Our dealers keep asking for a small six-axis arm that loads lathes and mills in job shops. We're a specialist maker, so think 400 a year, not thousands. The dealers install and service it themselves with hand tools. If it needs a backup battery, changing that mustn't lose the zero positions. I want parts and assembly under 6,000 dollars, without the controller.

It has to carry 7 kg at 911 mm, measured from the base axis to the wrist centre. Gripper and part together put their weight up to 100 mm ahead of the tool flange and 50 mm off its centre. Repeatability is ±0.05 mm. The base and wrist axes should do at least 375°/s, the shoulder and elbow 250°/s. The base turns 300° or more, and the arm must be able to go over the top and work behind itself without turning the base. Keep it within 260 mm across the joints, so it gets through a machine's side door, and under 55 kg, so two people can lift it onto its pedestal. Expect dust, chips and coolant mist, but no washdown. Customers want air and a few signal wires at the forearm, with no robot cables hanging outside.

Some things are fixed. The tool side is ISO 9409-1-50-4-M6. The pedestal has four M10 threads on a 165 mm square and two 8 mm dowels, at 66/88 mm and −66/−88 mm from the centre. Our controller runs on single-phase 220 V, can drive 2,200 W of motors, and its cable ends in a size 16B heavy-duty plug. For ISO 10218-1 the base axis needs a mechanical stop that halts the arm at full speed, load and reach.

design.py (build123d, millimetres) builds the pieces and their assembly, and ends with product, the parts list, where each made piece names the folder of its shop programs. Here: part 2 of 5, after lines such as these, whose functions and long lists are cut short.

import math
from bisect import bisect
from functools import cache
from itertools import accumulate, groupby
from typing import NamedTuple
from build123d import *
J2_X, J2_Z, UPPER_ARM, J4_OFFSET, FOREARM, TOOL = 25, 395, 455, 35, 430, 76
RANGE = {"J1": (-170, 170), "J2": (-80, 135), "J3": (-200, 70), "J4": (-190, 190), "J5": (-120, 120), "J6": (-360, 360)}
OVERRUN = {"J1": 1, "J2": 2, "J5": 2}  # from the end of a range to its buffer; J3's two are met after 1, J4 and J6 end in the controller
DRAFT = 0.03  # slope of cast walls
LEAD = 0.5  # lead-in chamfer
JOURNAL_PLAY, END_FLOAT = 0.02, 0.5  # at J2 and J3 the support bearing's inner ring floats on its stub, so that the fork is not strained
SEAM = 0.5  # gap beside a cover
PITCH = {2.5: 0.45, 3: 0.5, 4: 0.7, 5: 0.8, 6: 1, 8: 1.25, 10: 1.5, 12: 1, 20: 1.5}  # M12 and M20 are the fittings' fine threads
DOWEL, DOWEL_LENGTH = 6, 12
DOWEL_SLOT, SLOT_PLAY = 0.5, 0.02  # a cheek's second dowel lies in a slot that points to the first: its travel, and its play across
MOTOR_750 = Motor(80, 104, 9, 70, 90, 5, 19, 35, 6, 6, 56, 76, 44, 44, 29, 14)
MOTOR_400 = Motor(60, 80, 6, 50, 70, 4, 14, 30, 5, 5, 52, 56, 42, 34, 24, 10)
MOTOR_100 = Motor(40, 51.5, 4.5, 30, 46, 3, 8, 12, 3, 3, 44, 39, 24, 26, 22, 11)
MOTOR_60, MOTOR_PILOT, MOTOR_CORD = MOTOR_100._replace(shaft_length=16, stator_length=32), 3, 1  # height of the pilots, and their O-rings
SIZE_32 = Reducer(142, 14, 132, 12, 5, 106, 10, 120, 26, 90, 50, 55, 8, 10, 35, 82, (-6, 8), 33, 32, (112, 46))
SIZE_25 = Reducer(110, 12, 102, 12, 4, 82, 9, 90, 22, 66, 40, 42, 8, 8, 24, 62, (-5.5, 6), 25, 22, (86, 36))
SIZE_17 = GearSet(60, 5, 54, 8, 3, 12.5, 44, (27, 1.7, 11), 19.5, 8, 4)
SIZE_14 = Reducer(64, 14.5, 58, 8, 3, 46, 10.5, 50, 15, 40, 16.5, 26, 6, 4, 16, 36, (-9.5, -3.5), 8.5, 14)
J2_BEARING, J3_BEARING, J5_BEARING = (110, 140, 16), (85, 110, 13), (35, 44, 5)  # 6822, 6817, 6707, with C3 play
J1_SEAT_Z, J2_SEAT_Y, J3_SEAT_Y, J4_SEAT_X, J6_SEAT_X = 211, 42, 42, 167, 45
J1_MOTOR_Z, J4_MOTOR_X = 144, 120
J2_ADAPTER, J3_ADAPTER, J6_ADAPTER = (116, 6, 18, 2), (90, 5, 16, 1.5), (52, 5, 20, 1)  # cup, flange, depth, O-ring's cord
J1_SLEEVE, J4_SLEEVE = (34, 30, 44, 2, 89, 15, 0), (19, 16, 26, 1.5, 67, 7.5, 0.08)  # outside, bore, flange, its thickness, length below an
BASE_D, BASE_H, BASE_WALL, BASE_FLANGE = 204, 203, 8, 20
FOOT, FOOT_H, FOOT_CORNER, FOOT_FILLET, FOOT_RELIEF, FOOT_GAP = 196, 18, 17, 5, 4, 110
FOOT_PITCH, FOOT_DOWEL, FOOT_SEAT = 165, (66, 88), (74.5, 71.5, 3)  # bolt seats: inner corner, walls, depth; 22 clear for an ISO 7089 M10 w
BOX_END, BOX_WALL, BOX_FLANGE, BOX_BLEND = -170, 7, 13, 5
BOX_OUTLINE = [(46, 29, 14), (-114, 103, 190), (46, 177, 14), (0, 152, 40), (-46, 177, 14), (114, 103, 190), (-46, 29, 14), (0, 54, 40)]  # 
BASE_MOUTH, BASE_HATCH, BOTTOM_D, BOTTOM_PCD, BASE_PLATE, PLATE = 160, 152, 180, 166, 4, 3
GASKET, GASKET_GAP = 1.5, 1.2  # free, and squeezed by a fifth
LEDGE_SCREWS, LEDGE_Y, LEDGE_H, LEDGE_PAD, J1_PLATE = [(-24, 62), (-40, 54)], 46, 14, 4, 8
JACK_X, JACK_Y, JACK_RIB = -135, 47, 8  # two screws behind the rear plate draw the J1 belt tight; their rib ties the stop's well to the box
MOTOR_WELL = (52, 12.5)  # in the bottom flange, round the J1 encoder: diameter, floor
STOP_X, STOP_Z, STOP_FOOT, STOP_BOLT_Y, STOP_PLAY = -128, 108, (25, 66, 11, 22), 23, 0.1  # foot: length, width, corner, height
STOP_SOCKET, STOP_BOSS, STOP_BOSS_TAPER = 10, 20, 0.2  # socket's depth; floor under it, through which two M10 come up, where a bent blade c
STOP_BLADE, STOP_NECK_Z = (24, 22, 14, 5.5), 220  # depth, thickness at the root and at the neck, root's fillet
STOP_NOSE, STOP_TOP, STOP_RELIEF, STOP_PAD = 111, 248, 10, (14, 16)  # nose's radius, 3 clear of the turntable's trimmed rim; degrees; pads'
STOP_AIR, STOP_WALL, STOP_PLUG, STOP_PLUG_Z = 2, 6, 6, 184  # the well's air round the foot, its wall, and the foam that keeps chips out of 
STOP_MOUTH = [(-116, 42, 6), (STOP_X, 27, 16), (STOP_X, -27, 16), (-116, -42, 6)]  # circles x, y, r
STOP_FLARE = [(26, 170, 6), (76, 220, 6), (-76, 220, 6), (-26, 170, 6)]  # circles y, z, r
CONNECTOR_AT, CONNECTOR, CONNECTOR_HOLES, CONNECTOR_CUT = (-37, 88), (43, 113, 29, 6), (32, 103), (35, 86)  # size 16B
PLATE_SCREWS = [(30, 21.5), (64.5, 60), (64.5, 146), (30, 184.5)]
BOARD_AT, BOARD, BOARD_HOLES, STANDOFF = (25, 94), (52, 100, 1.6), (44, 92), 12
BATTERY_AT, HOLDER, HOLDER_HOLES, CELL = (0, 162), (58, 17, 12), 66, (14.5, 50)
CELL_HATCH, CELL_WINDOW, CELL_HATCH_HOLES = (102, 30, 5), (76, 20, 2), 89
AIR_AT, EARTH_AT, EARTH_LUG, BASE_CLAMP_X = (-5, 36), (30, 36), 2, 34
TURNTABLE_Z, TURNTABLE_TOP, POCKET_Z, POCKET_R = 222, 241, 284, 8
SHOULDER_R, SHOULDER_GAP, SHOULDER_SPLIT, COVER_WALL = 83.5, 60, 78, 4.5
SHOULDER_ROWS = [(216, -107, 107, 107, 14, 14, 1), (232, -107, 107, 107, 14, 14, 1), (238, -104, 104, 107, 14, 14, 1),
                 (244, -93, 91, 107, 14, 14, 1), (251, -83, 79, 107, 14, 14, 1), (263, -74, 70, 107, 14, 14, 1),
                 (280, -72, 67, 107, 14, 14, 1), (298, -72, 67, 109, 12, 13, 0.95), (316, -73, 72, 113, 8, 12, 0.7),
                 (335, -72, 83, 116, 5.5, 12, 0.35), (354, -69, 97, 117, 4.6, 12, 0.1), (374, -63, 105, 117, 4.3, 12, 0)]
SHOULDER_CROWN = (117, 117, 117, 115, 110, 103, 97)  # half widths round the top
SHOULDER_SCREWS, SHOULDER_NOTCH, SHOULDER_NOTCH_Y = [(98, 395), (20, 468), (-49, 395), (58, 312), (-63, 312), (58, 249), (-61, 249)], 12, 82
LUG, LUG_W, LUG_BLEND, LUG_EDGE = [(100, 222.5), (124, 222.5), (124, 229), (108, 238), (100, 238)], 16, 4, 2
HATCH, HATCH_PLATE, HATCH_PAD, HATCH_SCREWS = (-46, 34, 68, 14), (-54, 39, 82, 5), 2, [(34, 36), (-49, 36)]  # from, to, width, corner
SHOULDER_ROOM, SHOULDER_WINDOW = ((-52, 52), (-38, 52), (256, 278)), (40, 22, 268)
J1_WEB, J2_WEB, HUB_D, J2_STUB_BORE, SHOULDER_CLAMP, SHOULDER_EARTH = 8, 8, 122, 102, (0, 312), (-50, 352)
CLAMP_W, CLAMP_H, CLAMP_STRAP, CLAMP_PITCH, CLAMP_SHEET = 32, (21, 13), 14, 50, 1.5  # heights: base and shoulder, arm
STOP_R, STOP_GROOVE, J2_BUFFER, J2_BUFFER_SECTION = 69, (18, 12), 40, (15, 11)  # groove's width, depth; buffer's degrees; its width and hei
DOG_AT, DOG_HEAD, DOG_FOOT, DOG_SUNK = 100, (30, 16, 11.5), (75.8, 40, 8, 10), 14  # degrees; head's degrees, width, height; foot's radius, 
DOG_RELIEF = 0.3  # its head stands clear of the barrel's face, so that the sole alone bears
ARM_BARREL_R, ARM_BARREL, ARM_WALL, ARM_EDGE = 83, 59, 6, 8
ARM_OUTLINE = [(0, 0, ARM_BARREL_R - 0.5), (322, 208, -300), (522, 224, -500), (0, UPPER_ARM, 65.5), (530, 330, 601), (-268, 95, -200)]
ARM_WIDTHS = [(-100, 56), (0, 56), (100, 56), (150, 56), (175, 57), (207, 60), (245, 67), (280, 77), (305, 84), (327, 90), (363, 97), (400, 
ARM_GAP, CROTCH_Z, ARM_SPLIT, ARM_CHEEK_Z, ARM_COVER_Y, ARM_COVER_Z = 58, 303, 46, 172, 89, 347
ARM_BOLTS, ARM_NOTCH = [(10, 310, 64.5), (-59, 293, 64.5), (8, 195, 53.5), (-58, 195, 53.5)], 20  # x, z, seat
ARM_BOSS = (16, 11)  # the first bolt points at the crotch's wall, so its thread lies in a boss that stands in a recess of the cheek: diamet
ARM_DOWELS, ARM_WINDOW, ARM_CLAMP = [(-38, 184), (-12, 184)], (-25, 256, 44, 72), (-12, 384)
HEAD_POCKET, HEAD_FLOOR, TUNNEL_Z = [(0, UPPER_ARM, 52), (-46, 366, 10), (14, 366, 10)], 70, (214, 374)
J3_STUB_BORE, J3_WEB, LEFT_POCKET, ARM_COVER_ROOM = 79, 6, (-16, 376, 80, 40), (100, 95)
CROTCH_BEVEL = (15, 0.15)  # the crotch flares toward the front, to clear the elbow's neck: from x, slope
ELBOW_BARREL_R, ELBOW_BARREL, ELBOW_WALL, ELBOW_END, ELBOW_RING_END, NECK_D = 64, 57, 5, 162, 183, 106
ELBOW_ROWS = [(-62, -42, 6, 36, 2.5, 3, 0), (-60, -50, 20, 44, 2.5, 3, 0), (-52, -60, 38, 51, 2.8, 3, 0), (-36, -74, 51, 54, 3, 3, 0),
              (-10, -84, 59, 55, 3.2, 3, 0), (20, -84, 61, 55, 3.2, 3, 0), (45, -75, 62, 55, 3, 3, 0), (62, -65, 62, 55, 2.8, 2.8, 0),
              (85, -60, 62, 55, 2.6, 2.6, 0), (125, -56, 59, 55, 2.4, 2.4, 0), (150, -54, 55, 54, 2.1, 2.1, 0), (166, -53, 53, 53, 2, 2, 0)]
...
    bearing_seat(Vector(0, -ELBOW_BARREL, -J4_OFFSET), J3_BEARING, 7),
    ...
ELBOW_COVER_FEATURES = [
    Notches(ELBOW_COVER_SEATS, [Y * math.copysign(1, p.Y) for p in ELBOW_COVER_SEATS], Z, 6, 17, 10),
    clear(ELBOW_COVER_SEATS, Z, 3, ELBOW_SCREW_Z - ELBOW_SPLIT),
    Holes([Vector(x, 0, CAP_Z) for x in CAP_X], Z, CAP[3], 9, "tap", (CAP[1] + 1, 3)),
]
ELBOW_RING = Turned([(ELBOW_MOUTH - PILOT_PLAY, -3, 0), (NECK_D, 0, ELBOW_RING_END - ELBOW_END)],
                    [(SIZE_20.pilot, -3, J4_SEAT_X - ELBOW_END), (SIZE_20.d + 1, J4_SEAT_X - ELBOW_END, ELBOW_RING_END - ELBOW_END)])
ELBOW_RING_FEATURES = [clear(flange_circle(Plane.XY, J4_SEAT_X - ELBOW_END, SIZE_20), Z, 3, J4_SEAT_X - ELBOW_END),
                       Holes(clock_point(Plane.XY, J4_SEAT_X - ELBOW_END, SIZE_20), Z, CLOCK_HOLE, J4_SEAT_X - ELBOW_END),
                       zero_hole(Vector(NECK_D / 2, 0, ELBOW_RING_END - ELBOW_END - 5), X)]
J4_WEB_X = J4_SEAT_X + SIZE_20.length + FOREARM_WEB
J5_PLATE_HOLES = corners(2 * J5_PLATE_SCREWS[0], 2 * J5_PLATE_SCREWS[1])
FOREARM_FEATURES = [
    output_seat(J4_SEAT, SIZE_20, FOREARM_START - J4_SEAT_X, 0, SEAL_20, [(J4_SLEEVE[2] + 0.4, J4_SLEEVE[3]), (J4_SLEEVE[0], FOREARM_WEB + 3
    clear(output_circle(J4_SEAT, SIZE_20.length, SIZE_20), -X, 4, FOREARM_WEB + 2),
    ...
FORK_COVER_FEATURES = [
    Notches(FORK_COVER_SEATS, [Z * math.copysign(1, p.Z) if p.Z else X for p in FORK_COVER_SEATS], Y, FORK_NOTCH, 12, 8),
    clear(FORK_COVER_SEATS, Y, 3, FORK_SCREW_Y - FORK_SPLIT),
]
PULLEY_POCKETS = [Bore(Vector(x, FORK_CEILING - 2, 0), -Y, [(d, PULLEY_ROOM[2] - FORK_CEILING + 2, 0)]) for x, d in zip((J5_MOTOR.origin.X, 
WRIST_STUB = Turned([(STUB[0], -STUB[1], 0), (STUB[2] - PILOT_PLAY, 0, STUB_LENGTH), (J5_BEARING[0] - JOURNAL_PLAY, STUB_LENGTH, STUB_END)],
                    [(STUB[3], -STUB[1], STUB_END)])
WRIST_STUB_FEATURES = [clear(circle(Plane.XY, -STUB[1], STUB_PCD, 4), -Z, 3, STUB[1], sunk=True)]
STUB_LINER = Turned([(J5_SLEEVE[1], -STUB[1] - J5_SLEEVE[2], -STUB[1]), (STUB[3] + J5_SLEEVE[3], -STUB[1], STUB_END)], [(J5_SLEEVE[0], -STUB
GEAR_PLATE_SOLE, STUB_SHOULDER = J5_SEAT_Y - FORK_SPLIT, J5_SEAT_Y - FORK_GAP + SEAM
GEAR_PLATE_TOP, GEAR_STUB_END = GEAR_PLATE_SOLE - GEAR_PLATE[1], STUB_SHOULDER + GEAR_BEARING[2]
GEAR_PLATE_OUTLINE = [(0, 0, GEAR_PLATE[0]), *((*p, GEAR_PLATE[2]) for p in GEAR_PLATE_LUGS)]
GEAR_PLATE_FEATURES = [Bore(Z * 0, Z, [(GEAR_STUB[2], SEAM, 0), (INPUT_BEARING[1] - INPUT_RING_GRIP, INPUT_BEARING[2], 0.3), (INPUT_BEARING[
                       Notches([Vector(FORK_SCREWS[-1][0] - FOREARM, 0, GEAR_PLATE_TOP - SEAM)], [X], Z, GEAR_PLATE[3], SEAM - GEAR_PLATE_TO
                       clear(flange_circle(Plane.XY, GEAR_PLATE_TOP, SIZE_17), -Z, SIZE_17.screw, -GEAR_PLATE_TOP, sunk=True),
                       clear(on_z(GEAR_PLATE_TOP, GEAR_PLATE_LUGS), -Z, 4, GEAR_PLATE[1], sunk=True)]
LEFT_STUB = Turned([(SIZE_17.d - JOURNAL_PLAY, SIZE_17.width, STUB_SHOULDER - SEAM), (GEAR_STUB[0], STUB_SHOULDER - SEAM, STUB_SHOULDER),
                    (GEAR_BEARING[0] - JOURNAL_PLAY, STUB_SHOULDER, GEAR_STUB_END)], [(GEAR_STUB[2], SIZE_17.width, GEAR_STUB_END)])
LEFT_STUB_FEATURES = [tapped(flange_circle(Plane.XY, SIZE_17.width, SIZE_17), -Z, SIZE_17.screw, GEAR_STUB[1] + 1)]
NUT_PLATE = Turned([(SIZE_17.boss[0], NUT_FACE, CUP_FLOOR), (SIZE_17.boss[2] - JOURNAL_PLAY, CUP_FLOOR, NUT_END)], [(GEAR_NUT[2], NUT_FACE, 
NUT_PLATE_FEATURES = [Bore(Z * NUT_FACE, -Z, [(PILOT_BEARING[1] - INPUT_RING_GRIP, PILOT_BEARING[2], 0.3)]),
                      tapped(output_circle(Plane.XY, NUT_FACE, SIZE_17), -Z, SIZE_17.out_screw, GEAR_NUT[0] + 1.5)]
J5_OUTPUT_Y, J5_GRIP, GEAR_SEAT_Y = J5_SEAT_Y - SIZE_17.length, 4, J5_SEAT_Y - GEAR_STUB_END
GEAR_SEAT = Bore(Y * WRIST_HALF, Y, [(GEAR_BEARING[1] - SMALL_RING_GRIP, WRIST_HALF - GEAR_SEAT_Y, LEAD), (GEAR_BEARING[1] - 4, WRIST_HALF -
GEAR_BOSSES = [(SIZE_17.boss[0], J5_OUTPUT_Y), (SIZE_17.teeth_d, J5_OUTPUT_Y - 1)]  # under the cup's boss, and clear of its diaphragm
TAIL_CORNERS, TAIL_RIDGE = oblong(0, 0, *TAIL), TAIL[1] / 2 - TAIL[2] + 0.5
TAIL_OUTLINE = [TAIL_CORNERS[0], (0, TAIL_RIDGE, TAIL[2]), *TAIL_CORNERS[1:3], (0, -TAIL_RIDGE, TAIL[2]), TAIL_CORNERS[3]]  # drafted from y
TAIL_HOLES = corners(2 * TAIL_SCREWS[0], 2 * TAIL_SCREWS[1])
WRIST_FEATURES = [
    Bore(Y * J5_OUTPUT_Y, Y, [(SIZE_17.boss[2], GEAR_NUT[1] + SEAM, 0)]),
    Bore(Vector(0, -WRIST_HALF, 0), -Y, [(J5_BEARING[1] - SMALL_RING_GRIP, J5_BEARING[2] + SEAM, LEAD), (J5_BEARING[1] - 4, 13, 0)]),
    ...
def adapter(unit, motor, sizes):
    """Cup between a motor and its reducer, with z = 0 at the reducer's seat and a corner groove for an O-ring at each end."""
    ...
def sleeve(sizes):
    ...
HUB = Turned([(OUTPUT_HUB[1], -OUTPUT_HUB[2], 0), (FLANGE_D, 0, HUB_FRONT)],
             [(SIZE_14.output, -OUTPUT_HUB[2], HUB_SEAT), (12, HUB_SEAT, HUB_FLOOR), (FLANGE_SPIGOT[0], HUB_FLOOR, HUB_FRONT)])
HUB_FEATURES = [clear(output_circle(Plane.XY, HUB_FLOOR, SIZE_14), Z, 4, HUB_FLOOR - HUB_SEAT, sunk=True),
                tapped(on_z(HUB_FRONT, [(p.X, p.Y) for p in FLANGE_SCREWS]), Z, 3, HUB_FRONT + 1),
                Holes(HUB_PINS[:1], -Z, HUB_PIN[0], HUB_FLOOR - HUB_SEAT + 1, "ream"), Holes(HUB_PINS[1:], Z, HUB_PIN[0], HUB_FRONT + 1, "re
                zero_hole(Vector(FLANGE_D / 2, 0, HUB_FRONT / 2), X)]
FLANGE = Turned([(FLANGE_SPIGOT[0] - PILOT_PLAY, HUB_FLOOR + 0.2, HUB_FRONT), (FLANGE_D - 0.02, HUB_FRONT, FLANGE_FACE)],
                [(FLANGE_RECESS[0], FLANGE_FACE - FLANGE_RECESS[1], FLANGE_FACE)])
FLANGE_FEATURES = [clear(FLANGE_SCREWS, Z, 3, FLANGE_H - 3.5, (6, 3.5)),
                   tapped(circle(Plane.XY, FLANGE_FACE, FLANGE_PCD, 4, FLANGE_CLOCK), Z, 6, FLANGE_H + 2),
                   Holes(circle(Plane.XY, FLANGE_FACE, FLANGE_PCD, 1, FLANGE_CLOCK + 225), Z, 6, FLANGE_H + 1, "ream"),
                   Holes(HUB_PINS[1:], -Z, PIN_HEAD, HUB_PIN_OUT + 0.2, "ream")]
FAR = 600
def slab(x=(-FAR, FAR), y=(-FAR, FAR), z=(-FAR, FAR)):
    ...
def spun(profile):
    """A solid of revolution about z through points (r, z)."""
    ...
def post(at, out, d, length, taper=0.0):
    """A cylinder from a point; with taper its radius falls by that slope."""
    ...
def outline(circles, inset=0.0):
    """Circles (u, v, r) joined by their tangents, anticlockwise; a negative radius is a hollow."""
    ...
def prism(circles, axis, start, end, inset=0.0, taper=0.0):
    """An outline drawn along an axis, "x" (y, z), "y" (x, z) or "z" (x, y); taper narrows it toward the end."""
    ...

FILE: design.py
def side_prism(points, y0, y1):
    return Solid.extrude(Face(Wire.make_polygon(on_y(y0, points))), Y * (y1 - y0))


def arc(centre, r, start, end):
    """An arc about y; angles run from x toward z."""
    return Edge.make_three_point_arc(*(polar(centre.X, centre.Z, r, a, centre.Y) for a in (start, (start + end) / 2, end)))


def band(centre, r, start, end, width, round_ends=(True, True)):
    """The outline of a strip along an arc."""
    inner, outer = arc(centre, r - width / 2, start, end), arc(centre, r + width / 2, start, end)
    ends = [Edge.make_tangent_arc(outer @ k, (outer % k) * (2 * k - 1), inner @ k) if round_ends[k] else Edge.make_line(outer @ k, inner @ k) for k in (0, 1)]
    return Wire([inner, ends[0], outer, ends[1]])


def barrel(at, r, half, slope=DRAFT):
    """A joint's barrel about y, drafted from its middle."""
    return Plane(at, X, Y) * spun([(0, -half), (r - slope * half, -half), (r, 0), (r - slope * half, half), (0, half)])


def section(s, u0, u1, w, p, q, crown, slope):
    """The outline across a link at s: u0 to u1 deep and w to each side of the parting, from which it leans in by slope.
    p and q tell how full it is (2: an ellipse); crown 1 makes its sides arcs about its middle."""
    middle, half = (u0 + u1) / 2, (u1 - u0) / 2
    arc = min(1, half * crown / w)
    square = 1 - arc**q
    lean, fine = min(slope * w, 0.6 * half) * square * min(1, q - 2), []
    for k in range(181):
        c, n, low, high = math.cos(math.radians(k / 2)), math.sin(math.radians(k / 2)), 0.9, 1.5
        for _ in range(20):
            r = (low + high) / 2
            low, high = (r, high) if (r * math.hypot(arc * c, n)) ** q + square * abs(r * c) ** p < 1 else (low, r)
        fine.append(((half - lean * r * n) * r * c, w * r * n))
    heading = [math.atan2(a[0] - b[0], b[1] - a[1]) for a, b in zip(fine, fine[1:])]
    length = [0, *accumulate(math.dist(a, b) for a, b in zip(fine, fine[1:]))]
    run = [along / length[-1] + 0.3 * turned for along, turned in zip(length, [heading[0], *heading])]
    quarter = [(half, 0)]
    for k in range(1, 9):
        at = run[0] + (run[-1] - run[0]) * k / 9
        i = bisect(run, at) - 1
        quarter.append(tuple(a + (b - a) * (at - run[i]) / (run[i + 1] - run[i]) for a, b in zip(fine[i], fine[i + 1])))
    points, step = [*quarter, (0, w), *((-u, v) for u, v in quarter[::-1])], math.dist(*quarter[:2])
    return Wire([Edge.make_spline([Vector(s, middle + u, side * v) for u, v in points], [Vector(0, -lean, way * side * w).normalized() * step for way in (1, -1)],
                                  parameters=list(range(len(points))), scale=False) for side in (1, -1)])


def even(rows, count):
    """Rows at even steps, on curves that pass through the given ones and never overshoot them."""
    steps = [math.hypot(b[0] - a[0], max(abs(v - u) for u, v in zip(a[1:4], b[1:4]))) for a, b in zip(rows, rows[1:])]
    rates = [[(v - u) / h for u, v in zip(a, b)] for a, b, h in zip(rows, rows[1:], steps)]
    slopes = [rates[0], *([2 * p * q / (p + q) if p * q > 0 else 0 for p, q in zip(a, b)] for a, b in zip(rates, rates[1:])), rates[-1]]
    out = []
    for i in range(count):
        s, k = i * sum(steps) / (count - 1), 0
        while k < len(steps) - 1 and s > steps[k]:
            s, k = s - steps[k], k + 1
        t, h = s / steps[k], steps[k]
        out.append([(1 + 2 * t) * (1 - t) ** 2 * a + t * (1 - t) ** 2 * h * p + t * t * (3 - 2 * t) * b + t * t * (t - 1) * h * q
                    for a, b, p, q in zip(rows[k], rows[k + 1], slopes[k], slopes[k + 1])])
    return out


def lofted(rows, plane, count):
    """A smooth body through rows; it runs along the plane's x and is parted across its z."""
    rows = even(rows, count)
    near = [(rows[max(k - 1, 0)], rows[min(k + 1, count - 1)]) for k in range(count)]
    steep = [min(math.hypot(1, max(abs(b[1] - a[1]), abs(b[2] - a[2])) / (b[0] - a[0])), 5) for a, b in near]
    return Solid.make_loft([plane * section(*row, DRAFT * k) for row, k in zip(rows, steep)])


def within(rows, wall):
    return [(s, u0 + wall, u1 - wall, w - wall, *rest) for s, u0, u1, w, *rest in rows]


def round_end(s, u, r, widths, p, q, wall=0.0):
    """Rows that close a link round a joint's axis."""
    turns = [math.radians(a) for a in (0, 15, 30, 45, 60, 72, 82)]
    return [(s + (r - wall) * math.sin(t), u - (r - wall) * math.cos(t), u + (r - wall) * math.cos(t), w - wall, p, q, 0) for t, w in zip(turns, widths)]


def drilling(holes):
    """Diameter and depth of the drill that a hole takes."""
    if holes.kind == "tap":
        return round(holes.d - PITCH[holes.d] + 0.01, 2 if holes.d == 2.5 else 1) - 0.01 * (holes.d == 2.5), holes.depth + 2 * PITCH[holes.d]
    return (holes.d - 0.2, holes.depth + 1) if holes.kind == "ream" else (holes.d, holes.depth)


def slot_floor(slot):
    return Plane(slot.at - slot.out * slot.depth, slot.way, slot.out) * outline([(side * DOWEL_SLOT / 2, 0, slot.width / 2) for side in (1, -1)])


def cutters(features):
    """The solids that holes, bores, notches and slots take out."""
    out = []
    for f in features:
        if isinstance(f, Bore):
            profile, top = [(0, 0)], 0
            for d, depth, lead in f.steps:
                profile += [(d / 2 + lead, -top), (d / 2, -top - lead), (d / 2, -depth)]
                top = depth
            out.append(Plane(f.at, z_dir=f.out) * spun(profile + [(0, -top)]))
        elif isinstance(f, Notches):
            shape = Solid.extrude(Face(outline([(0, 0, f.width / 2), (f.length, 0, f.width / 2)])), Z * f.height)
            out += [Plane(at, way, f.out) * shape for at, way in zip(f.at, f.ways)]
        elif isinstance(f, Slot):
            out.append(Solid.extrude(Face(slot_floor(f)), f.out * f.depth))
        else:
            (drill, deep), (wide, high), r = drilling(f), f.counterbore or (f.countersink or f.d, 0), f.d / 2
            sink = f.countersink / 2 - r if f.countersink else 0
            point = drill / 2 * math.tan(math.radians(20))
            shape = spun([(0, high), (wide / 2, high), (wide / 2, 0), (r, -sink), (r, -f.depth), (drill / 2, -f.depth), (drill / 2, -deep), (0, -deep - point)])
            out += [Plane(at, z_dir=f.out) * shape for at in f.at]
    return out


def contour(steps, side, edge=0.0):
    """Points (r, z) along steps, with a lead-in on every edge that stands out; side is 1 outside and -1 in a bore."""
    points = []
    for k, (d, z0, z1) in enumerate(steps):
        for z, way, neighbour in ((z0, 1, steps[k - 1] if k else None), (z1, -1, steps[k + 1] if k + 1 < len(steps) else None)):
            proud = neighbour is None or side * (d - neighbour[0]) > 0
            lead = edge if edge and z == steps[-1][2] else proud * (LEAD if z1 - z0 > 1.6 else 0.3)
            points += [(d / 2 - side * lead, z), (d / 2, z + way * lead)][::way]
    return [p for p, q in zip(points, [None] + points) if p != q]


def turned_profile(shape):
    outside, inside = contour(shape.outside, 1, shape.edge), contour(shape.inside, -1)
    d, floor, _ = shape.inside[0]
    if floor > outside[0][1]:  # a blind recess
        inside[:2] = [(0, outside[0][1]), (0, floor), (d / 2, floor)]
    return outside + inside[::-1]


def make_turned(shape, features=()):
    with BuildPart() as piece:
        with BuildSketch(Plane.XZ):
            Polygon(*turned_profile(shape), align=None)
        revolve(axis=Axis.Z)
        if features:
            add(cutters(features), mode=Mode.SUBTRACT)
    return piece.part


# ---- Base
def base_column():
    with BuildPart() as column:
        Cylinder(BASE_D / 2, BASE_H, align=(Align.CENTER, Align.CENTER, Align.MIN))
        add(prism(BOX_OUTLINE, "x", BOX_END, 0))
        fillet([e for e in column.edges() if -BASE_D / 2 - 1 < (e @ 0.5).X < 0 and 1 < (e @ 0.5).Z < BASE_H - 1], BOX_BLEND)
    return column.part


@cache
def base_skin():
    with BuildPart() as skin:
        with BuildSketch():
            half, short = FOOT / 2, FOOT / 2 - FOOT_CORNER
            side = [(short, -half), (half, -short), (half + 0.02 * short, 0), (half, short), (short, half)]  # drafted from y = 0
            Polygon(*side, *((-x, -y) for x, y in side), align=None)
        extrude(amount=FOOT_H + 2 * FOOT_FILLET)
        with BuildSketch(Plane.XZ) as lug_top:
            Polygon((BASE_D / 2, FOOT_H), (FOOT, FOOT_H - 2 * DRAFT * (FOOT - BASE_D / 2)), (FOOT, 2 * FOOT_H), (BASE_D / 2, 2 * FOOT_H), align=None)
            fillet(lug_top.vertices().sort_by_distance((0, 0))[0], FOOT_FILLET)
        revolve(axis=Axis.Z, mode=Mode.SUBTRACT)
        add(base_column())
    return skin.part


def stop_well(top, wall=0.0):
    """Its mouth flares to both sides, where the blade goes when it bends."""
    floor = STOP_Z + STOP_SOCKET
    with BuildPart() as well:
        add(prism(STOP_MOUTH, "z", floor, top, -wall))
        add(prism(STOP_FLARE, "x", BOX_END, 0, -wall), mode=Mode.INTERSECT)
        add(prism(STOP_OUTLINE, "z", floor, top, -STOP_AIR - wall))
    return well.part


@cache
def base_room():
    ledge_top = J1_MOTOR_Z - LEDGE_PAD
    with BuildPart() as room:
        add(post((0, 0, BASE_FLANGE), Z, BASE_D - 2 * BASE_WALL, BASE_H - 2 * BASE_FLANGE))
        add(prism(BOX_OUTLINE, "x", BOX_END + BOX_FLANGE, -BASE_MOUTH / 2 - 2, BOX_WALL))
        add(prism(BOX_OUTLINE, "x", BOX_END + BOX_FLANGE, -50, BOX_WALL) & slab(z=(BASE_FLANGE, BASE_H - BASE_FLANGE)))
        add(prism(BOX_OUTLINE, "x", BOX_END - 20, BOX_END + BOX_FLANGE, BOX_FLANGE))
        add([post((0, 0, -20), Z, BASE_HATCH, BASE_FLANGE + 20), post((J1_MOTOR.origin.X, 0, MOTOR_WELL[1]), Z, MOTOR_WELL[0], BASE_FLANGE)])
        for side in (1, -1):  # ledges of the J1 motor plate
            add(slab((LEDGE_SCREWS[1][0] - 12, LEDGE_SCREWS[0][0] + 12), (side * LEDGE_Y, side * BASE_D), (ledge_top - LEDGE_H, ledge_top)), mode=Mode.SUBTRACT)
        add(ledge_pads(J1_MOTOR_Z), mode=Mode.SUBTRACT)
        add(stop_well(BASE_H, STOP_WALL), mode=Mode.SUBTRACT)
        add(prism(STOP_OUTLINE, "z", STOP_Z + STOP_SOCKET, STOP_Z - STOP_BOSS, -STOP_AIR - STOP_WALL, STOP_BOSS_TAPER), mode=Mode.SUBTRACT)
        add(slab(x=(JACK_X - 2, JACK_X - 2 + JACK_RIB), z=(JACK_AT[0].Z - 8, BASE_H)), mode=Mode.SUBTRACT)
    return room.part


def ledge_pads(top):
    return [prism([(x, side * y, 7) for x, y in LEDGE_SCREWS], "z", J1_MOTOR_Z - LEDGE_PAD, top) for side in (1, -1)]


def make_base():
    with BuildPart() as base:
        add(base_skin())
        add(base_room(), mode=Mode.SUBTRACT)
        with BuildSketch():  # it stands on four pads
            Rectangle(FOOT_GAP, 2 * FOOT)
            Rectangle(2 * FOOT, FOOT_GAP)
            Circle(BOTTOM_D / 2 + 3)
        extrude(amount=FOOT_RELIEF, mode=Mode.SUBTRACT)
        corner, wall, depth = FOOT_SEAT
        for x, y in corners(2, 2):
            for u, v in ((corner, wall), (wall, corner)):
                add(prism(oblong(x * (u + 16), FOOT_H + depth, 32 + 2 * depth, 4 * depth, depth), "y", y * v, y * FOOT), mode=Mode.SUBTRACT)
        add([stop_well(BASE_H), prism(STOP_OUTLINE, "z", STOP_Z, STOP_Z + STOP_SOCKET, -STOP_PLAY / 2)], mode=Mode.SUBTRACT)
        add(cutters(BASE_FEATURES), mode=Mode.SUBTRACT)
    return base.part


def make_base_ring():
    return make_turned(BASE_RING, BASE_RING_FEATURES)


STOP_SKEW = 180 - RANGE["J1"][1] - OVERRUN["J1"]  # the pads' faces lie flat to the lug's flanks
STOP_FRONT, STOP_ROOT_Z = STOP_X + STOP_FOOT[0] / 2, STOP_Z + STOP_FOOT[3]
STOP_BACK = STOP_FRONT - STOP_BLADE[0]

def stop_head():
    """Its flanks fall back from the nose, so that the lug bears near its root and draws the bending blade round with it."""
    r = 1.5
    nose, tail, half = -STOP_NOSE - r, STOP_BACK + r, STOP_BLADE[2] / 2 - r
    narrow = half - (nose - tail) * math.tan(math.radians(STOP_RELIEF))
    return [(nose, half, r), (tail, narrow, r), (tail, -narrow, r), (nose, -half, r)]


def make_stop_post():
    """The blade tapers, so that it yields over half its length and not at the root alone."""
    depth, root, neck, blend = STOP_BLADE
    with BuildPart() as stop:
        add(prism(STOP_OUTLINE, "z", STOP_Z, STOP_ROOT_Z))
        chamfer(stop.edges().group_by(Axis.Z)[0], LEAD)
        with BuildSketch(Plane.YZ.offset(STOP_BACK)) as blade:
            side = [(root - 2, STOP_ROOT_Z - 1), (root - 2, STOP_ROOT_Z), (root / 2, STOP_ROOT_Z), (neck / 2, STOP_NECK_Z)]
            Polygon(*side, *((-y, z) for y, z in side[::-1]), align=None)
            fillet([v for v in blade.vertices() if math.dist((abs(v.X), v.Y), side[2]) < 0.01], blend)
        extrude(amount=depth)
        add(prism(stop_head(), "z", STOP_NECK_Z, STOP_TOP))
        add(slab(x=(STOP_FRONT, 0), z=(0, TURNTABLE_Z)), mode=Mode.SUBTRACT)
        add(cutters([STOP_HOLES]), mode=Mode.SUBTRACT)
    return stop.part


def make_stop_plug():
    """Two of them close the well's mouth round the blade."""
    _, root, neck, _ = STOP_BLADE
    thickness = round(neck + (root - neck) * (STOP_NECK_Z - STOP_PLUG_Z) / (STOP_NECK_Z - STOP_ROOT_Z), 1)
    with BuildPart() as plug:
        add(prism(STOP_MOUTH, "z", 0, STOP_PLUG))
        add([slab(y=(-FAR, 0)), slab((STOP_BACK, STOP_FRONT), (0, thickness / 2))], mode=Mode.SUBTRACT)
    return plug.part


# ---- Shoulder
@cache
def shoulder_body(wall=0.0):
    return lofted(within(SHOULDER_ROWS, wall) + round_end(J2_Z, J2_X, SHOULDER_R, SHOULDER_CROWN, 4.2, 12, wall), Plane.ZX, 48)


def shoulder_gap():
    """The pocket between the cheeks; on the right it leaves a land for the bolted cheek."""
    left, right, top = SHOULDER_GAP, -SHOULDER_GAP + 3, POCKET_Z + POCKET_R
    return prism([(left - POCKET_R, top, POCKET_R), (left - POCKET_R, FAR, POCKET_R), (right + POCKET_R, FAR, POCKET_R), (right + POCKET_R, top, POCKET_R)], "x", -FAR, FAR) + slab(y=(-FAR, 0), z=(top, FAR))


def hatch_outline(sizes):
    start, end, width, r = sizes
    return oblong((start + end) / 2, 0, end - start, width, r)


def shoulder_window(y0, y1, inset=0.0):
    return prism(oblong(0, SHOULDER_WINDOW[2], *SHOULDER_WINDOW[:2], 6), "y", y0, y1, inset)


@cache
def shoulder_room():
    (x0, x1), (y0, y1), (z0, z1) = SHOULDER_ROOM
    with BuildPart() as room:
        add(prism(oblong((x0 + x1) / 2, (y0 + y1) / 2, x1 - x0, y1 - y0, 12), "z", z0, z1))
        add(prism(hatch_outline(HATCH), "z", z1 - 1, HATCH_Z + 6))
        add(shoulder_window(-SHOULDER_GAP - 20, 0, 1))
    return room.part


def turntable_lug():
    """Its flanks blend into the rim."""
    (root, _), (tip, low), rim, half = LUG[0], LUG[1], SHOULDER_ROWS[0][3] - 1, LUG_W / 2
    with BuildPart() as lug:
        with BuildSketch(Plane.XZ):
            Polygon(*LUG, align=None)
        extrude(amount=half + LUG_BLEND + 1, both=True, taper=2)
        with BuildSketch(Plane.XY.offset(low - 1)) as plan:
            side = [(root + 1, -LUG_W), (rim, -LUG_W), (rim, -half), (tip - SEAM, -half)]
            Polygon(*side, *((x, -y) for x, y in side[::-1]), align=None)
            fillet([v for v in plan.vertices() if math.dist((v.X, abs(v.Y)), (rim, half)) < 0.01], LUG_BLEND)
            fillet(plan.vertices().group_by(Axis.X)[-1], LUG_EDGE)
        extrude(amount=TURNTABLE_TOP - low, mode=Mode.INTERSECT)
    return lug.part


def make_shoulder():
    with BuildPart() as shoulder:
        add(shoulder_body())
        add([slab(z=(0, TURNTABLE_Z)), slab(y=(-FAR, -SHOULDER_GAP), z=(TURNTABLE_TOP, FAR)), slab(y=(SHOULDER_SPLIT, FAR), z=(TURNTABLE_TOP, FAR))], mode=Mode.SUBTRACT)
        add(shoulder_gap(), mode=Mode.SUBTRACT)
        add([turntable_lug(), post((J2_X, J2_WEB_Y, J2_Z), -Y, HUB_D, J2_WEB_Y - SHOULDER_SPLIT), prism(hatch_outline(HATCH_PLATE), "z", POCKET_Z - 1, HATCH_Z)])
        add(shoulder_room(), mode=Mode.SUBTRACT)
        add(cutters(SHOULDER_FEATURES), mode=Mode.SUBTRACT)
    return shoulder.part


def stub(at, bearing, bore):
    """The hollow stub that carries a support bearing; at: on the axis, in the cheek's inner face."""
    r, shoulder, end = (bearing[0] - JOURNAL_PLAY) / 2, 1 + SEAM - END_FLOAT, 1 + SEAM + bearing[2]
    return Plane(at, X, Y) * spun([(bore / 2 - 1, -1), (r + 4, -1), (r + 4, shoulder), (r, shoulder), (r, end - 1), (r - 1, end), (bore / 2 - 1, end)])


# The arm's dog runs in a groove of the right cheek. Angles of the two buffers' faces, and the arc of the groove's middle
J2_FACES = (DOG_AT - DOG_HEAD[0] / 2 - RANGE["J2"][1] - OVERRUN["J2"], DOG_AT + DOG_HEAD[0] / 2 - RANGE["J2"][0] + OVERRUN["J2"])
J2_TRACK = (Vector(J2_X, -SHOULDER_GAP - STOP_GROOVE[1], J2_Z), STOP_R, J2_FACES[0] - J2_BUFFER, J2_FACES[1] + J2_BUFFER)


def groove(track, sizes, out):
    return Solid.extrude(Face(band(*track, sizes[0])), out * sizes[1])


def make_shoulder_cheek():
    with BuildPart() as cheek:
        add(shoulder_body())
        add(slab(y=(-SHOULDER_SPLIT, -SHOULDER_GAP), z=(TURNTABLE_TOP + SEAM, FAR)), mode=Mode.INTERSECT)
        add(stub((J2_X, -SHOULDER_GAP, J2_Z), J2_BEARING, J2_STUB_BORE))
        add([post((J2_X, 0, J2_Z), -Y, J2_STUB_BORE, FAR), shoulder_window(-FAR, 0)], mode=Mode.SUBTRACT)
        add(groove(J2_TRACK, STOP_GROOVE, Y), mode=Mode.SUBTRACT)
        add(cutters(SHOULDER_CHEEK_FEATURES), mode=Mode.SUBTRACT)
    return cheek.part


def beyond(side, split, start, along=Z):
    """What lies outside a cover's joint face and past its drafted end."""
    points = [Y * side * split + along * start, Y * side * FAR + along * (start + DRAFT * (FAR - split)), Y * side * FAR + along * FAR, Y * side * split + along * FAR]
    way = Y.cross(along) * FAR
    return Solid.extrude(Face(Wire.make_polygon([p - way for p in points])), way * 2)


def shoulder_cover_skin(side, stock=0.0):
    return shoulder_body() & beyond(side, SHOULDER_SPLIT - stock, TURNTABLE_TOP + SEAM)


@cache
def shoulder_cover_room(side):
    with BuildPart() as room:
        add(shoulder_body(COVER_WALL))
        add(beyond(side, SHOULDER_SPLIT - 6, TURNTABLE_TOP + SEAM + COVER_WALL), mode=Mode.INTERSECT)
        for at, way in zip(on_y(0, SHOULDER_SCREWS), SHOULDER_WAYS):  # bosses round the screws
            ends = [(p.X, p.Z, SHOULDER_NOTCH / 2 + 3.5) for p in (at, at + way * 24)]
            add(prism(ends, "y", side * (SHOULDER_SPLIT - 8), side * (SHOULDER_SPLIT + 44), taper=-DRAFT), mode=Mode.SUBTRACT)
    return room.part


def make_shoulder_cover(side):
    with BuildPart() as cover:
        add(shoulder_cover_skin(side))
        add(shoulder_cover_room(side), mode=Mode.SUBTRACT)
        add(cutters(shoulder_cover_features(side)), mode=Mode.SUBTRACT)
    return cover.part


def make_right_shoulder_cover():
    return make_shoulder_cover(-1)


def make_left_shoulder_cover():
    return make_shoulder_cover(1)


# ---- Upper arm
@cache
def arm_body(wall=0.0):
    (low, narrow), (high, wide) = ARM_WIDTHS[0], ARM_WIDTHS[-1]
    with BuildPart() as body:
        with BuildSketch(Plane.YZ.offset(-150)):
            with BuildLine():
                Spline([(wall - w, z) for z, w in ARM_WIDTHS])
                Polyline((wall - wide, high), (10, high), (10, low), (wall - narrow, low))
            make_face()
        extrude(amount=300)
        add(prism(ARM_OUTLINE, "y", 0, -110, wall, DRAFT), mode=Mode.INTERSECT)
        fillet([e for e in body.edges() if e.bounding_box().max.Y < -40], ARM_EDGE - wall / 2)
        mirror(about=Plane.XZ)
    return body.part


def crotch_bevel(grow=0.0):
    (start, slope), lead, length = CROTCH_BEVEL, 10, 60
    return Solid.make_cone(ARM_GAP + grow - slope * lead, ARM_GAP + grow + slope * length, lead + length, Plane((start - lead, 0, CROTCH_Z + ARM_GAP - 1), Z, X))


def arm_gap(grow=0.0):
    r = ARM_GAP + grow
    return prism([(0, CROTCH_Z + ARM_GAP, r), (0, FAR, r)], "x", -150, 150)


def head_pocket(side, circles):
    return prism(circles, "y", side * HEAD_FLOOR, side * 112, taper=-DRAFT)


def arm_bosses():
    return [prism([(x, z, ARM_NOTCH / 2 + 4), (x + math.copysign(30, x), z, ARM_NOTCH / 2 + 4)], "y", -112, 19 - ARM_SPLIT) for x, z, _ in ARM_BOLTS]


@cache
def arm_hollow():
    """The even-walled inside of the arm, between the barrel and the heads."""
    with BuildPart() as hollow:
        add(arm_body(ARM_WALL))
        add(slab(z=(20, TUNNEL_Z[1])), mode=Mode.INTERSECT)
        add([arm_gap(ARM_WALL), crotch_bevel(ARM_WALL), *arm_bosses(), slab(y=(ARM_COVER_Y - ARM_WALL, FAR)), slab(y=(-FAR, ARM_WALL - ARM_COVER_Y))], mode=Mode.SUBTRACT)
    return hollow.part


@cache
def arm_room():
    left, right = J2_SEAT_Y - J2_ADAPTER[1] - 16, -ARM_BARREL + J2_BEARING[2] + 7
    with BuildPart() as room:
        add(arm_hollow())
        add([slab(y=(-FAR, 8 - ARM_SPLIT), z=(ARM_CHEEK_Z - ARM_WALL, FAR)), slab(y=(-FAR, 14 - ARM_SPLIT), z=(ARM_CHEEK_Z - ARM_WALL + 2, TUNNEL_Z[0] - 8)),
             post((0, left, 0), Y, 2 * ARM_BARREL_R, 60), post((0, right, 0), -Y, 2 * ARM_BARREL_R, 60)], mode=Mode.SUBTRACT)
        add(post((0, right, 0), Y, 2 * (ARM_BARREL_R - 9), left - right))
        add(prism(oblong(*ARM_WINDOW, 10), "y", -ARM_SPLIT - 20, -20))
        add(head_pocket(1, oblong(*LEFT_POCKET, 10)))
    return room.part


def dog_track(middle):
    """The arc along the sole of the dog's foot."""
    r, degrees, *_ = DOG_FOOT
    return Y * DOG_SOLE, r, middle - degrees / 2, middle + degrees / 2


def dog_foot(y):
    return band(Y * y, *dog_track(0)[1:], DOG_FOOT[2] - STOP_PLAY)


def dog_head(y):
    degrees, width, _ = DOG_HEAD
    return band(Y * y, STOP_R, -degrees / 2, degrees / 2, width, (False, False))


def make_j2_dog():
    with BuildPart() as dog:
        extrude(Face(dog_foot(DOG_SOLE)), DOG_SUNK + DOG_RELIEF, -Y)
        extrude(Face(dog_head(DOG_SOLE)), DOG_SUNK + DOG_RELIEF, -Y, mode=Mode.INTERSECT)
        extrude(Face(dog_foot(DOG_SOLE)), DOG_FOOT[3], -Y)
        extrude(Face(dog_head(-ARM_BARREL - DOG_RELIEF)), DOG_HEAD[2] - DOG_RELIEF, -Y)
        add(cutters([DOG_HOLES]), mode=Mode.SUBTRACT)
    return dog.part


def make_upper_arm():
    with BuildPart() as arm:
        add([arm_body(), barrel((0, 0, 0), ARM_BARREL_R, ARM_BARREL)])
        add([slab(y=(-FAR, -ARM_SPLIT), z=(ARM_CHEEK_Z, FAR)), slab(y=(ARM_COVER_Y, FAR), z=(ARM_COVER_Z, FAR))], mode=Mode.SUBTRACT)
        add([arm_gap(), crotch_bevel()], mode=Mode.SUBTRACT)
        add(post(ARM_BOSS_AT, -Y, *ARM_BOSS))
        add([arm_room(), groove(dog_track(DOG_AT), (DOG_FOOT[2], DOG_SUNK), -Y)], mode=Mode.SUBTRACT)
        add(cutters(ARM_FEATURES), mode=Mode.SUBTRACT)
    return arm.part


@cache
def arm_cheek_room():
    with BuildPart() as room:
        add(arm_hollow())
        add(slab(y=(-FAR, 6 - ARM_SPLIT), z=(TUNNEL_Z[0], FAR)), mode=Mode.INTERSECT)
        add(head_pocket(-1, HEAD_POCKET))
    return room.part


def make_arm_cheek():
    with BuildPart() as cheek:
        add(arm_body())
        add(slab(y=(-FAR, -ARM_SPLIT), z=(ARM_CHEEK_Z + SEAM, FAR)), mode=Mode.INTERSECT)
        add([arm_gap(), crotch_bevel(), slab(y=(-FAR, -ARM_COVER_Y), z=(ARM_COVER_Z, FAR))], mode=Mode.SUBTRACT)
        add(stub((0, -ARM_GAP, UPPER_ARM), J3_BEARING, J3_STUB_BORE))
        add(arm_cheek_room(), mode=Mode.SUBTRACT)
        add(post((0, 0, UPPER_ARM), -Y, J3_STUB_BORE, FAR), mode=Mode.SUBTRACT)
        add(cutters(ARM_CHEEK_FEATURES), mode=Mode.SUBTRACT)
    return cheek.part


def arm_cover_skin(side, stock=0.0):
    return arm_body() & beyond(side, ARM_COVER_Y - stock, ARM_COVER_Z + SEAM)


def arm_cover_room(side):
    d, ceiling = ARM_COVER_ROOM
    return post((0, side * (ARM_COVER_Y - 4), UPPER_ARM), Y * side, d + 4, ceiling - ARM_COVER_Y + 4, 0.2)


def make_arm_cover(side):
    with BuildPart() as cover:
        add(arm_cover_skin(side))
        add(arm_cover_room(side), mode=Mode.SUBTRACT)
        add(cutters(arm_cover_features(side)), mode=Mode.SUBTRACT)
    return cover.part


def make_right_arm_cover():
    return make_arm_cover(-1)


def make_left_arm_cover():
    return make_arm_cover(1)


# ---- Elbow
@cache
def elbow_body(wall=0.0):
    rear = ELBOW_ROWS[0][0]
    return lofted([(s + wall * max(0, s / rear), *rest) for s, *rest in within(ELBOW_ROWS, wall)], Plane.XZ, 26)


def elbow_outside(half):
    """The body blended into the barrel; the blend runs out on the barrel's ends, half to each side."""
    body, drum = elbow_body(), barrel((0, 0, -J4_OFFSET), ELBOW_BARREL_R, ELBOW_BARREL + 2 * ELBOW_BLEND)
    with BuildPart() as outside:
        add([body, drum])
        fillet(new_edges(body, drum, combined=outside.part).filter_by_position(Axis.X, 0, FAR), ELBOW_BLEND)
        add(slab(y=(-half, half)), mode=Mode.INTERSECT)
    return outside.part


def elbow_bosses(z0, z1):
    return [prism([(x, y, 6), (x, y + math.copysign(20, y), 6)], "z", z0, z1, taper=-DRAFT) for x, y in across(ELBOW_SCREWS)]


def bracket_ledges():
    x, y = BRACKET_SCREW
    return [prism(oblong(x + 2, side * (y + 14), 24, 40, 4), "z", BRACKET_Z - 14, BRACKET_Z - 3) for side in (1, -1)]


def bracket_pads(top):
    x, y = BRACKET_SCREW
    return [prism(oblong(x + 2, side * y, 20, 10, 3), "z", BRACKET_Z - 4, top) for side in (1, -1)]


@cache
def elbow_room():
    left, right, j3 = J3_SEAT_Y - J3_ADAPTER[1] - 16, -ELBOW_BARREL + J3_BEARING[2] + 6, Vector(0, 0, -J4_OFFSET)
    with BuildPart() as room:
        add(elbow_body(ELBOW_WALL))
        add([slab(x=(ELBOW_COVER_END + 1, FAR)), post(j3 + Y * left, Y, 2 * ELBOW_BARREL_R - 2, 60), post(j3 + Y * right, -Y, 2 * ELBOW_BARREL_R - 2, 60)], mode=Mode.SUBTRACT)
        add(elbow_bosses(ELBOW_SPLIT - 12, ELBOW_SPLIT + 40) + bracket_ledges() + bracket_pads(BRACKET_Z), mode=Mode.SUBTRACT)
        add(post(j3 + Y * right, Y, 2 * (ELBOW_BARREL_R - 8), left - right))
    return room.part


def j3_lug_outline():
    x, z, r, length, _ = J3_LUG
    upper, lower = (polar(x, z, length, angle, 0)[::2] for angle in J3_LUG_EDGES)
    return [(*p, r) for p in ((x, z), lower, (J3_LUG_TAIL, 0), upper)]


def j3_lug_root(top):
    y, ledge = J3_LUG_ROOT
    return prism(j3_lug_outline(), "y", y, top, -ledge, DRAFT)


def make_elbow():
    with BuildPart() as elbow:
        add(elbow_outside(ELBOW_BARREL))
        add([j3_lug_root(ELBOW_BARREL), prism(j3_lug_outline(), "y", ELBOW_BARREL, J3_LUG[4])])
        add([slab(x=(ELBOW_END, FAR)), slab(x=(-FAR, ELBOW_COVER_END), z=(ELBOW_SPLIT, FAR))], mode=Mode.SUBTRACT)
        add(elbow_room(), mode=Mode.SUBTRACT)
        add(cutters(ELBOW_FEATURES), mode=Mode.SUBTRACT)
    return elbow.part


@cache
def elbow_cover_room():
    with BuildPart() as room:
        add(elbow_body(ELBOW_COVER_WALL))
        add(elbow_bosses(ELBOW_SPLIT - 6, ELBOW_SPLIT + 40), mode=Mode.SUBTRACT)
        add([post((x, 0, CAP_Z + 10), -Z, CAP[0] + 8, 16, 0.2) for x in CAP_X], mode=Mode.SUBTRACT)
    return room.part


def make_elbow_cover():
    with BuildPart() as cover:
        add(elbow_body())
        add(slab(x=(-FAR, ELBOW_COVER_END - SEAM), z=(ELBOW_SPLIT, FAR)), mode=Mode.INTERSECT)
        add(elbow_cover_room(), mode=Mode.SUBTRACT)
        add(cutters(ELBOW_COVER_FEATURES), mode=Mode.SUBTRACT)
    return cover.part


def make_elbow_ring():
    return make_turned(ELBOW_RING, ELBOW_RING_FEATURES)


# ---- Forearm
@cache
def forearm_body(wall=0.0):
    return lofted(within(FOREARM_ROWS, wall) + round_end(FOREARM, 0, FORK_R, FORK_TIP, 6, 12, wall), Plane.XZ, 44)


def fork_slot(grow=0.0):
    """The slot for the wrist, with the ramps that lead into it from above and below."""
    (x0, z0), (x1, z1) = SCOOP
    upper = [(x0, z0 + 24), (x0, z0 - grow), (x1, z1 - grow)]
    return side_prism([(FOREARM + 64, z0 + 24), *upper, *((x, -z) for x, z in upper[::-1]), (FOREARM + 64, -z0 - 24)], -FORK_GAP - grow, FORK_GAP + grow)


def fitting_pad(top):
    return prism(oblong(FITTING_X, 0, FITTING[0] + 3, 2 * FITTING_Y + FITTING[0] + 3, 3), "z", FITTING_Z - 9, top)


def top_pad():
    left, right = (prism(oblong(*TOP_PAD), "y", 0, side * TOP_PAD_W / 2, taper=DRAFT) for side in (1, -1))
    return left + right


def fork_lug():
    length, width, height = ZERO_LUG
    return slab((FOREARM + FORK_R - 3, FOREARM + FORK_R - 1 + length), (-FORK_GAP - width, -FORK_GAP), (-height / 2, height / 2))


@cache
def forearm_room():
    with BuildPart() as room:
        add(forearm_body(FOREARM_WALL))
        add(slab(x=(J4_WEB_X + 2, SLOT_END - FOREARM_WEB)), mode=Mode.INTERSECT)
        add([slab((FORK_COVER_X - FOREARM_WALL, FAR), (side * (FORK_SPLIT - FOREARM_WEB), side * FAR)) for side in (1, -1)], mode=Mode.SUBTRACT)
        add([fork_slot(FOREARM_WALL), fitting_pad(FITTING_Z)], mode=Mode.SUBTRACT)
        add([prism([(x, z, 5), (x, 1.5 * z, 5)], "y", side * (FORK_SPLIT - 12), side * FORK_SPLIT) for x, z in FORK_SCREWS[:2] for side in (1, -1)], mode=Mode.SUBTRACT)
        add(prism(oblong(FORK_WINDOW[0], 0, *FORK_WINDOW[1:], 10), "y", -FORK_SPLIT - 22, -20))
        add(prism(oblong(J5_MOTOR.origin.X, 0, *J5_WINDOW, 5), "y", 20, FORK_SPLIT + 22))
    return room.part


def make_forearm():
    with BuildPart() as forearm:
        add(forearm_body())
        add([slab(x=(0, FOREARM_START)), *(slab((FORK_COVER_X, FAR), (side * FORK_SPLIT, side * FAR)) for side in (1, -1))], mode=Mode.SUBTRACT)
        add(fork_slot(), mode=Mode.SUBTRACT)
        add([fitting_pad(FITTING_Z), top_pad(), fork_lug()])
        add(forearm_room(), mode=Mode.SUBTRACT)
        add(cutters(FOREARM_FEATURES), mode=Mode.SUBTRACT)
    return forearm.part


def forearm_cover_skin(stock=0.0):
    return forearm_body() & beyond(1, FORK_SPLIT - stock, FORK_COVER_X + SEAM, X)


@cache
def forearm_cover_room():
    ledge = FORK_SPLIT + GEAR_PLATE[1] + 1
    tip = FORK_SCREWS[-1][0]
    with BuildPart() as room:
        add(Solid.make_loft([Plane.XZ.offset(-y) * outline(FORK_ROOM, inset) for y, inset in ((FORK_SPLIT - 4, -0.1), (ledge, 0.3), (FORK_CEILING, 8.2))], True))
        add(post((tip, FORK_SPLIT - 5, 0), Y, 7.2, ledge - FORK_SPLIT + 6, -DRAFT), mode=Mode.SUBTRACT)
        add(post((tip, ledge, 0), Y, 14, 12, -DRAFT), mode=Mode.SUBTRACT)
    return room.part


def make_forearm_cover():
    with BuildPart() as cover:
        add(forearm_cover_skin())
        add(forearm_cover_room(), mode=Mode.SUBTRACT)
        add(cutters(FORK_COVER_FEATURES + PULLEY_POCKETS), mode=Mode.SUBTRACT)
    return cover.part


# ---- Wrist
J5_FACE = RANGE["J5"][1] + OVERRUN["J5"] + math.degrees(math.asin(DOWEL / 2 / J5_STOP_R))
J5_FACES = (180 - J5_FACE, 180 + J5_FACE)
J5_TRACK = (Y * (J5_GROOVE[1] - WRIST_HALF), J5_STOP_R, J5_FACES[0] - J5_BUFFER, J5_FACES[1] + J5_BUFFER)


def wrist_skin():
    length, width, height = ZERO_LUG
    with BuildPart() as skin:
        add(barrel((0, 0, 0), WRIST_R, WRIST_HALF))
        add(post(X * NOSE_END, -X, NOSE_D, 0.75 * NOSE_END, -NOSE_FLARE) & slab(y=(-WRIST_HALF, WRIST_HALF)))
        add(prism(TAIL_OUTLINE, "x", TAIL_END, 0))
        add(slab((NOSE_END - length - 2, NOSE_END), (-WRIST_HALF, width - WRIST_HALF), (-height / 2, height / 2)))
    return skin.part


def wrist_room():
    start, end, width, height = WRIST_ROOM
    side, channel = WRIST_CHANNEL
    with BuildPart() as room:
        add(prism(oblong(0, 0, width, height, 6), "x", start, end))
        add(prism(oblong(side + 6, 0, 12, channel, 3), "x", start, end))
        add(prism(oblong(0, 0, TAIL_HATCH, TAIL_HATCH, 6), "x", TAIL_END - 20, start))
    return room.part

def make_wrist():
    with BuildPart() as wrist:
        add(wrist_skin())
        add([wrist_room(), groove(J5_TRACK, J5_GROOVE, -Y), *cutters([GEAR_SEAT])], mode=Mode.SUBTRACT)
        add([post(Y * top, -Y, d, J5_GRIP) for d, top in GEAR_BOSSES])
        add(cutters(WRIST_FEATURES), mode=Mode.SUBTRACT)
    return wrist.part


def make_wrist_stub():
    return make_turned(WRIST_STUB, WRIST_STUB_FEATURES)


def make_j5_sleeve():
    return make_turned(STUB_LINER)


def make_j5_gear_stub():
    return make_turned(LEFT_STUB, LEFT_STUB_FEATURES)


def make_j5_nut_plate():
    return make_turned(NUT_PLATE, NUT_PLATE_FEATURES)


def make_j5_gear_plate():
    with BuildPart() as plate:
        add(prism(GEAR_PLATE_OUTLINE, "z", GEAR_PLATE_TOP, GEAR_PLATE_SOLE))
        add(post(Z * 0, -Z, SIZE_17.d - JOURNAL_PLAY, -GEAR_PLATE_SOLE))
        add(cutters(GEAR_PLATE_FEATURES), mode=Mode.SUBTRACT)
    return plate.part


def make_output_hub():
    return make_turned(HUB, HUB_FEATURES)


def make_tool_flange():
    return make_turned(FLANGE, FLANGE_FEATURES)


def make_j2_adapter():
    return make_turned(*adapter(SIZE_32, MOTOR_750, J2_ADAPTER))


def make_j3_adapter():
    return make_turned(*adapter(SIZE_25, MOTOR_400, J3_ADAPTER))


def make_j6_adapter():
    return make_turned(*adapter(SIZE_14, MOTOR_60, J6_ADAPTER))


def make_j1_sleeve():
    return make_turned(sleeve(J1_SLEEVE))


def make_j4_sleeve():
    return make_turned(sleeve(J4_SLEEVE))


def make_j2_liner():
    return make_turned(*liner(2))


def make_j3_liner():
    return make_turned(*liner(3))


# ---- Plates, brackets and the board; each lies on z = 0
def make_plate(circles, thickness, features, inset=0.0):
    with BuildPart() as plate:
        add(prism(circles, "z", 0, thickness, inset))
        add(cutters(features), mode=Mode.SUBTRACT)
    return plate.part


BASE_CLAMP_HOLES = across([(BASE_CLAMP_X, CLAMP_PITCH / 2)])
BOTTOM_HOLES = [clear(circle(Plane.XY, BASE_PLATE, BOTTOM_PCD, 6), Z, 4, BASE_PLATE), tapped(on_z(BASE_PLATE, BASE_CLAMP_HOLES), Z, 4, BASE_PLATE + 1.4)]
HATCH_HOLES = [clear(on_z(PLATE, across(HATCH_SCREWS)), Z, 3, PLATE)]
LID_HOLES = [clear(on_z(PLATE, TAIL_HOLES), Z, 3, PLATE, sunk=True)]
# The connector plate and its gasket are drawn from inside the base: (u, v) is (y, z).
CONNECTOR_SCREWS = corners(*CONNECTOR_HOLES, *CONNECTOR_AT)
BOARD_SCREWS = corners(*BOARD_HOLES, *BOARD_AT)
HOLDER_SCREWS, CELL_HATCH_SCREWS = ([(BATTERY_AT[0] + side * pitch / 2, BATTERY_AT[1]) for side in (1, -1)] for pitch in (HOLDER_HOLES, CELL_HATCH_HOLES))
CONNECTOR_WINDOW, PLATE_INSET, AIR_THREAD = oblong(*CONNECTOR_AT, *CONNECTOR_CUT, 2), 1, 12
CELL_HATCH_OUTLINE, CELL_OPENING = oblong(*BATTERY_AT, *CELL_HATCH), oblong(*BATTERY_AT, *CELL_WINDOW)
CONNECTOR_PLATE_HOLES = [clear(on_z(BASE_PLATE, both(PLATE_SCREWS)), Z, 4, BASE_PLATE),
                         tapped(on_z(BASE_PLATE, CONNECTOR_SCREWS + CELL_HATCH_SCREWS + [EARTH_AT]), Z, 4, BASE_PLATE + 1.4),
                         tapped(on_z(BASE_PLATE, BOARD_SCREWS), Z, 3, BASE_PLATE + 1), tapped(on_z(BASE_PLATE, [AIR_AT]), Z, AIR_THREAD, BASE_PLATE + 2)]
CELL_HATCH_FEATURES = [clear(on_z(BASE_PLATE, CELL_HATCH_SCREWS), Z, 4, BASE_PLATE), tapped(on_z(BASE_PLATE, HOLDER_SCREWS), Z, 3, BASE_PLATE + 1)]
SLOT, J5_SLOT_W = 2, 4  # travel for the J5 belt's tension
J1_PLATE_SCREWS = [(x - J1_MOTOR.origin.X, y) for x, y in LEDGE_HOLES]
J1_PLATE_REAR, JACK_THREAD = 41, 12
J1_PLATE_OUTLINE = [(*J1_PLATE_SCREWS[0], 7.5), (3 - J1_PLATE_REAR, JACK_Y + 3, 3), (3 - J1_PLATE_REAR, -JACK_Y - 3, 3), (*J1_PLATE_SCREWS[1], 7.5)]
J1_PLATE_FEATURES = [Bore(Z * J1_PLATE, Z, [(MOTOR_750.pilot, J1_PLATE, 0)]), tapped(motor_circle(Plane.XY, J1_PLATE, MOTOR_750), Z, 5, J1_PLATE + 1.6),
                     tapped(on_z(J1_PLATE, J1_PLATE_SCREWS), Z, 6, J1_PLATE + 2), tapped(on_z(J1_PLATE / 2, across([(-J1_PLATE_REAR, JACK_Y)])), -X, 4, JACK_THREAD)]
WRIST_MOTOR_HOLE = MOTOR_100.pilot + 0.4
J5_PLATE_OUTLINE, J5_PLATE_TAPS = oblong(0, 0, *J5_PLATE[:2], 6), tapped(motor_circle(Plane.XY, J5_PLATE[2], MOTOR_100), Z, 3, J5_PLATE[2] + 1)


def make_bottom_plate():
    with BuildPart() as plate:
        with BuildSketch():
            Circle(BOTTOM_D / 2)
        extrude(amount=BASE_PLATE)
        add(cutters(BOTTOM_HOLES), mode=Mode.SUBTRACT)
    return plate.part


def make_connector_plate():
    with BuildPart() as plate:
        add(make_plate(BOX_OUTLINE, BASE_PLATE, CONNECTOR_PLATE_HOLES, PLATE_INSET))
        add([prism(window, "z", 0, BASE_PLATE) for window in (CONNECTOR_WINDOW, CELL_OPENING)], mode=Mode.SUBTRACT)
    return plate.part


def make_gasket():
    with BuildPart() as gasket:
        add(make_plate(BOX_OUTLINE, GASKET, CONNECTOR_PLATE_HOLES[:1], PLATE_INSET))
        add(prism(BOX_OUTLINE, "z", 0, GASKET, BOX_FLANGE), mode=Mode.SUBTRACT)
    return gasket.part


def make_cell_hatch():
    return make_plate(CELL_HATCH_OUTLINE, BASE_PLATE, CELL_HATCH_FEATURES)


def make_cell_gasket():
    with BuildPart() as gasket:
        add(make_plate(CELL_HATCH_OUTLINE, GASKET, CELL_HATCH_FEATURES[:1]))
        add(prism(CELL_OPENING, "z", 0, GASKET), mode=Mode.SUBTRACT)
    return gasket.part


def make_hatch_plate():
    return make_plate(hatch_outline(HATCH_PLATE), PLATE, HATCH_HOLES)


def make_wrist_lid():
    return make_plate(TAIL_CORNERS, PLATE, LID_HOLES)


def make_j1_motor_plate():
    return make_plate(J1_PLATE_OUTLINE, J1_PLATE, J1_PLATE_FEATURES)


def make_j5_motor_plate():
    with BuildPart() as plate:
        add(make_plate(J5_PLATE_OUTLINE, J5_PLATE[2], [J5_PLATE_TAPS]))
        with BuildSketch():
            Circle(WRIST_MOTOR_HOLE / 2)
            with Locations(*J5_PLATE_HOLES):
                SlotCenterToCenter(SLOT, J5_SLOT_W)
        extrude(amount=J5_PLATE[2], mode=Mode.SUBTRACT)
    return plate.part


# The J4 bracket is drawn about its motor's axis; its feet lie below, toward -y, on the shims.
BRACKET_SOLE = BRACKET_Z + SHIM[2] - J4_MOTOR.origin.Z
BRACKET_SIDE = [(BRACKET[0] + 1, BRACKET_SOLE + 1, 1), (BRACKET[1] - 1, BRACKET_SOLE + 1, 1), (BRACKET[1] - 4, -6, 4), (16, 16, 3.5)]
BRACKET_OUTLINE = [(0, -BRACKET_ARCH - 30, -30), *BRACKET_SIDE, *((-u, v, r) for u, v, r in BRACKET_SIDE[::-1])]  # it arches over the cable sleeve
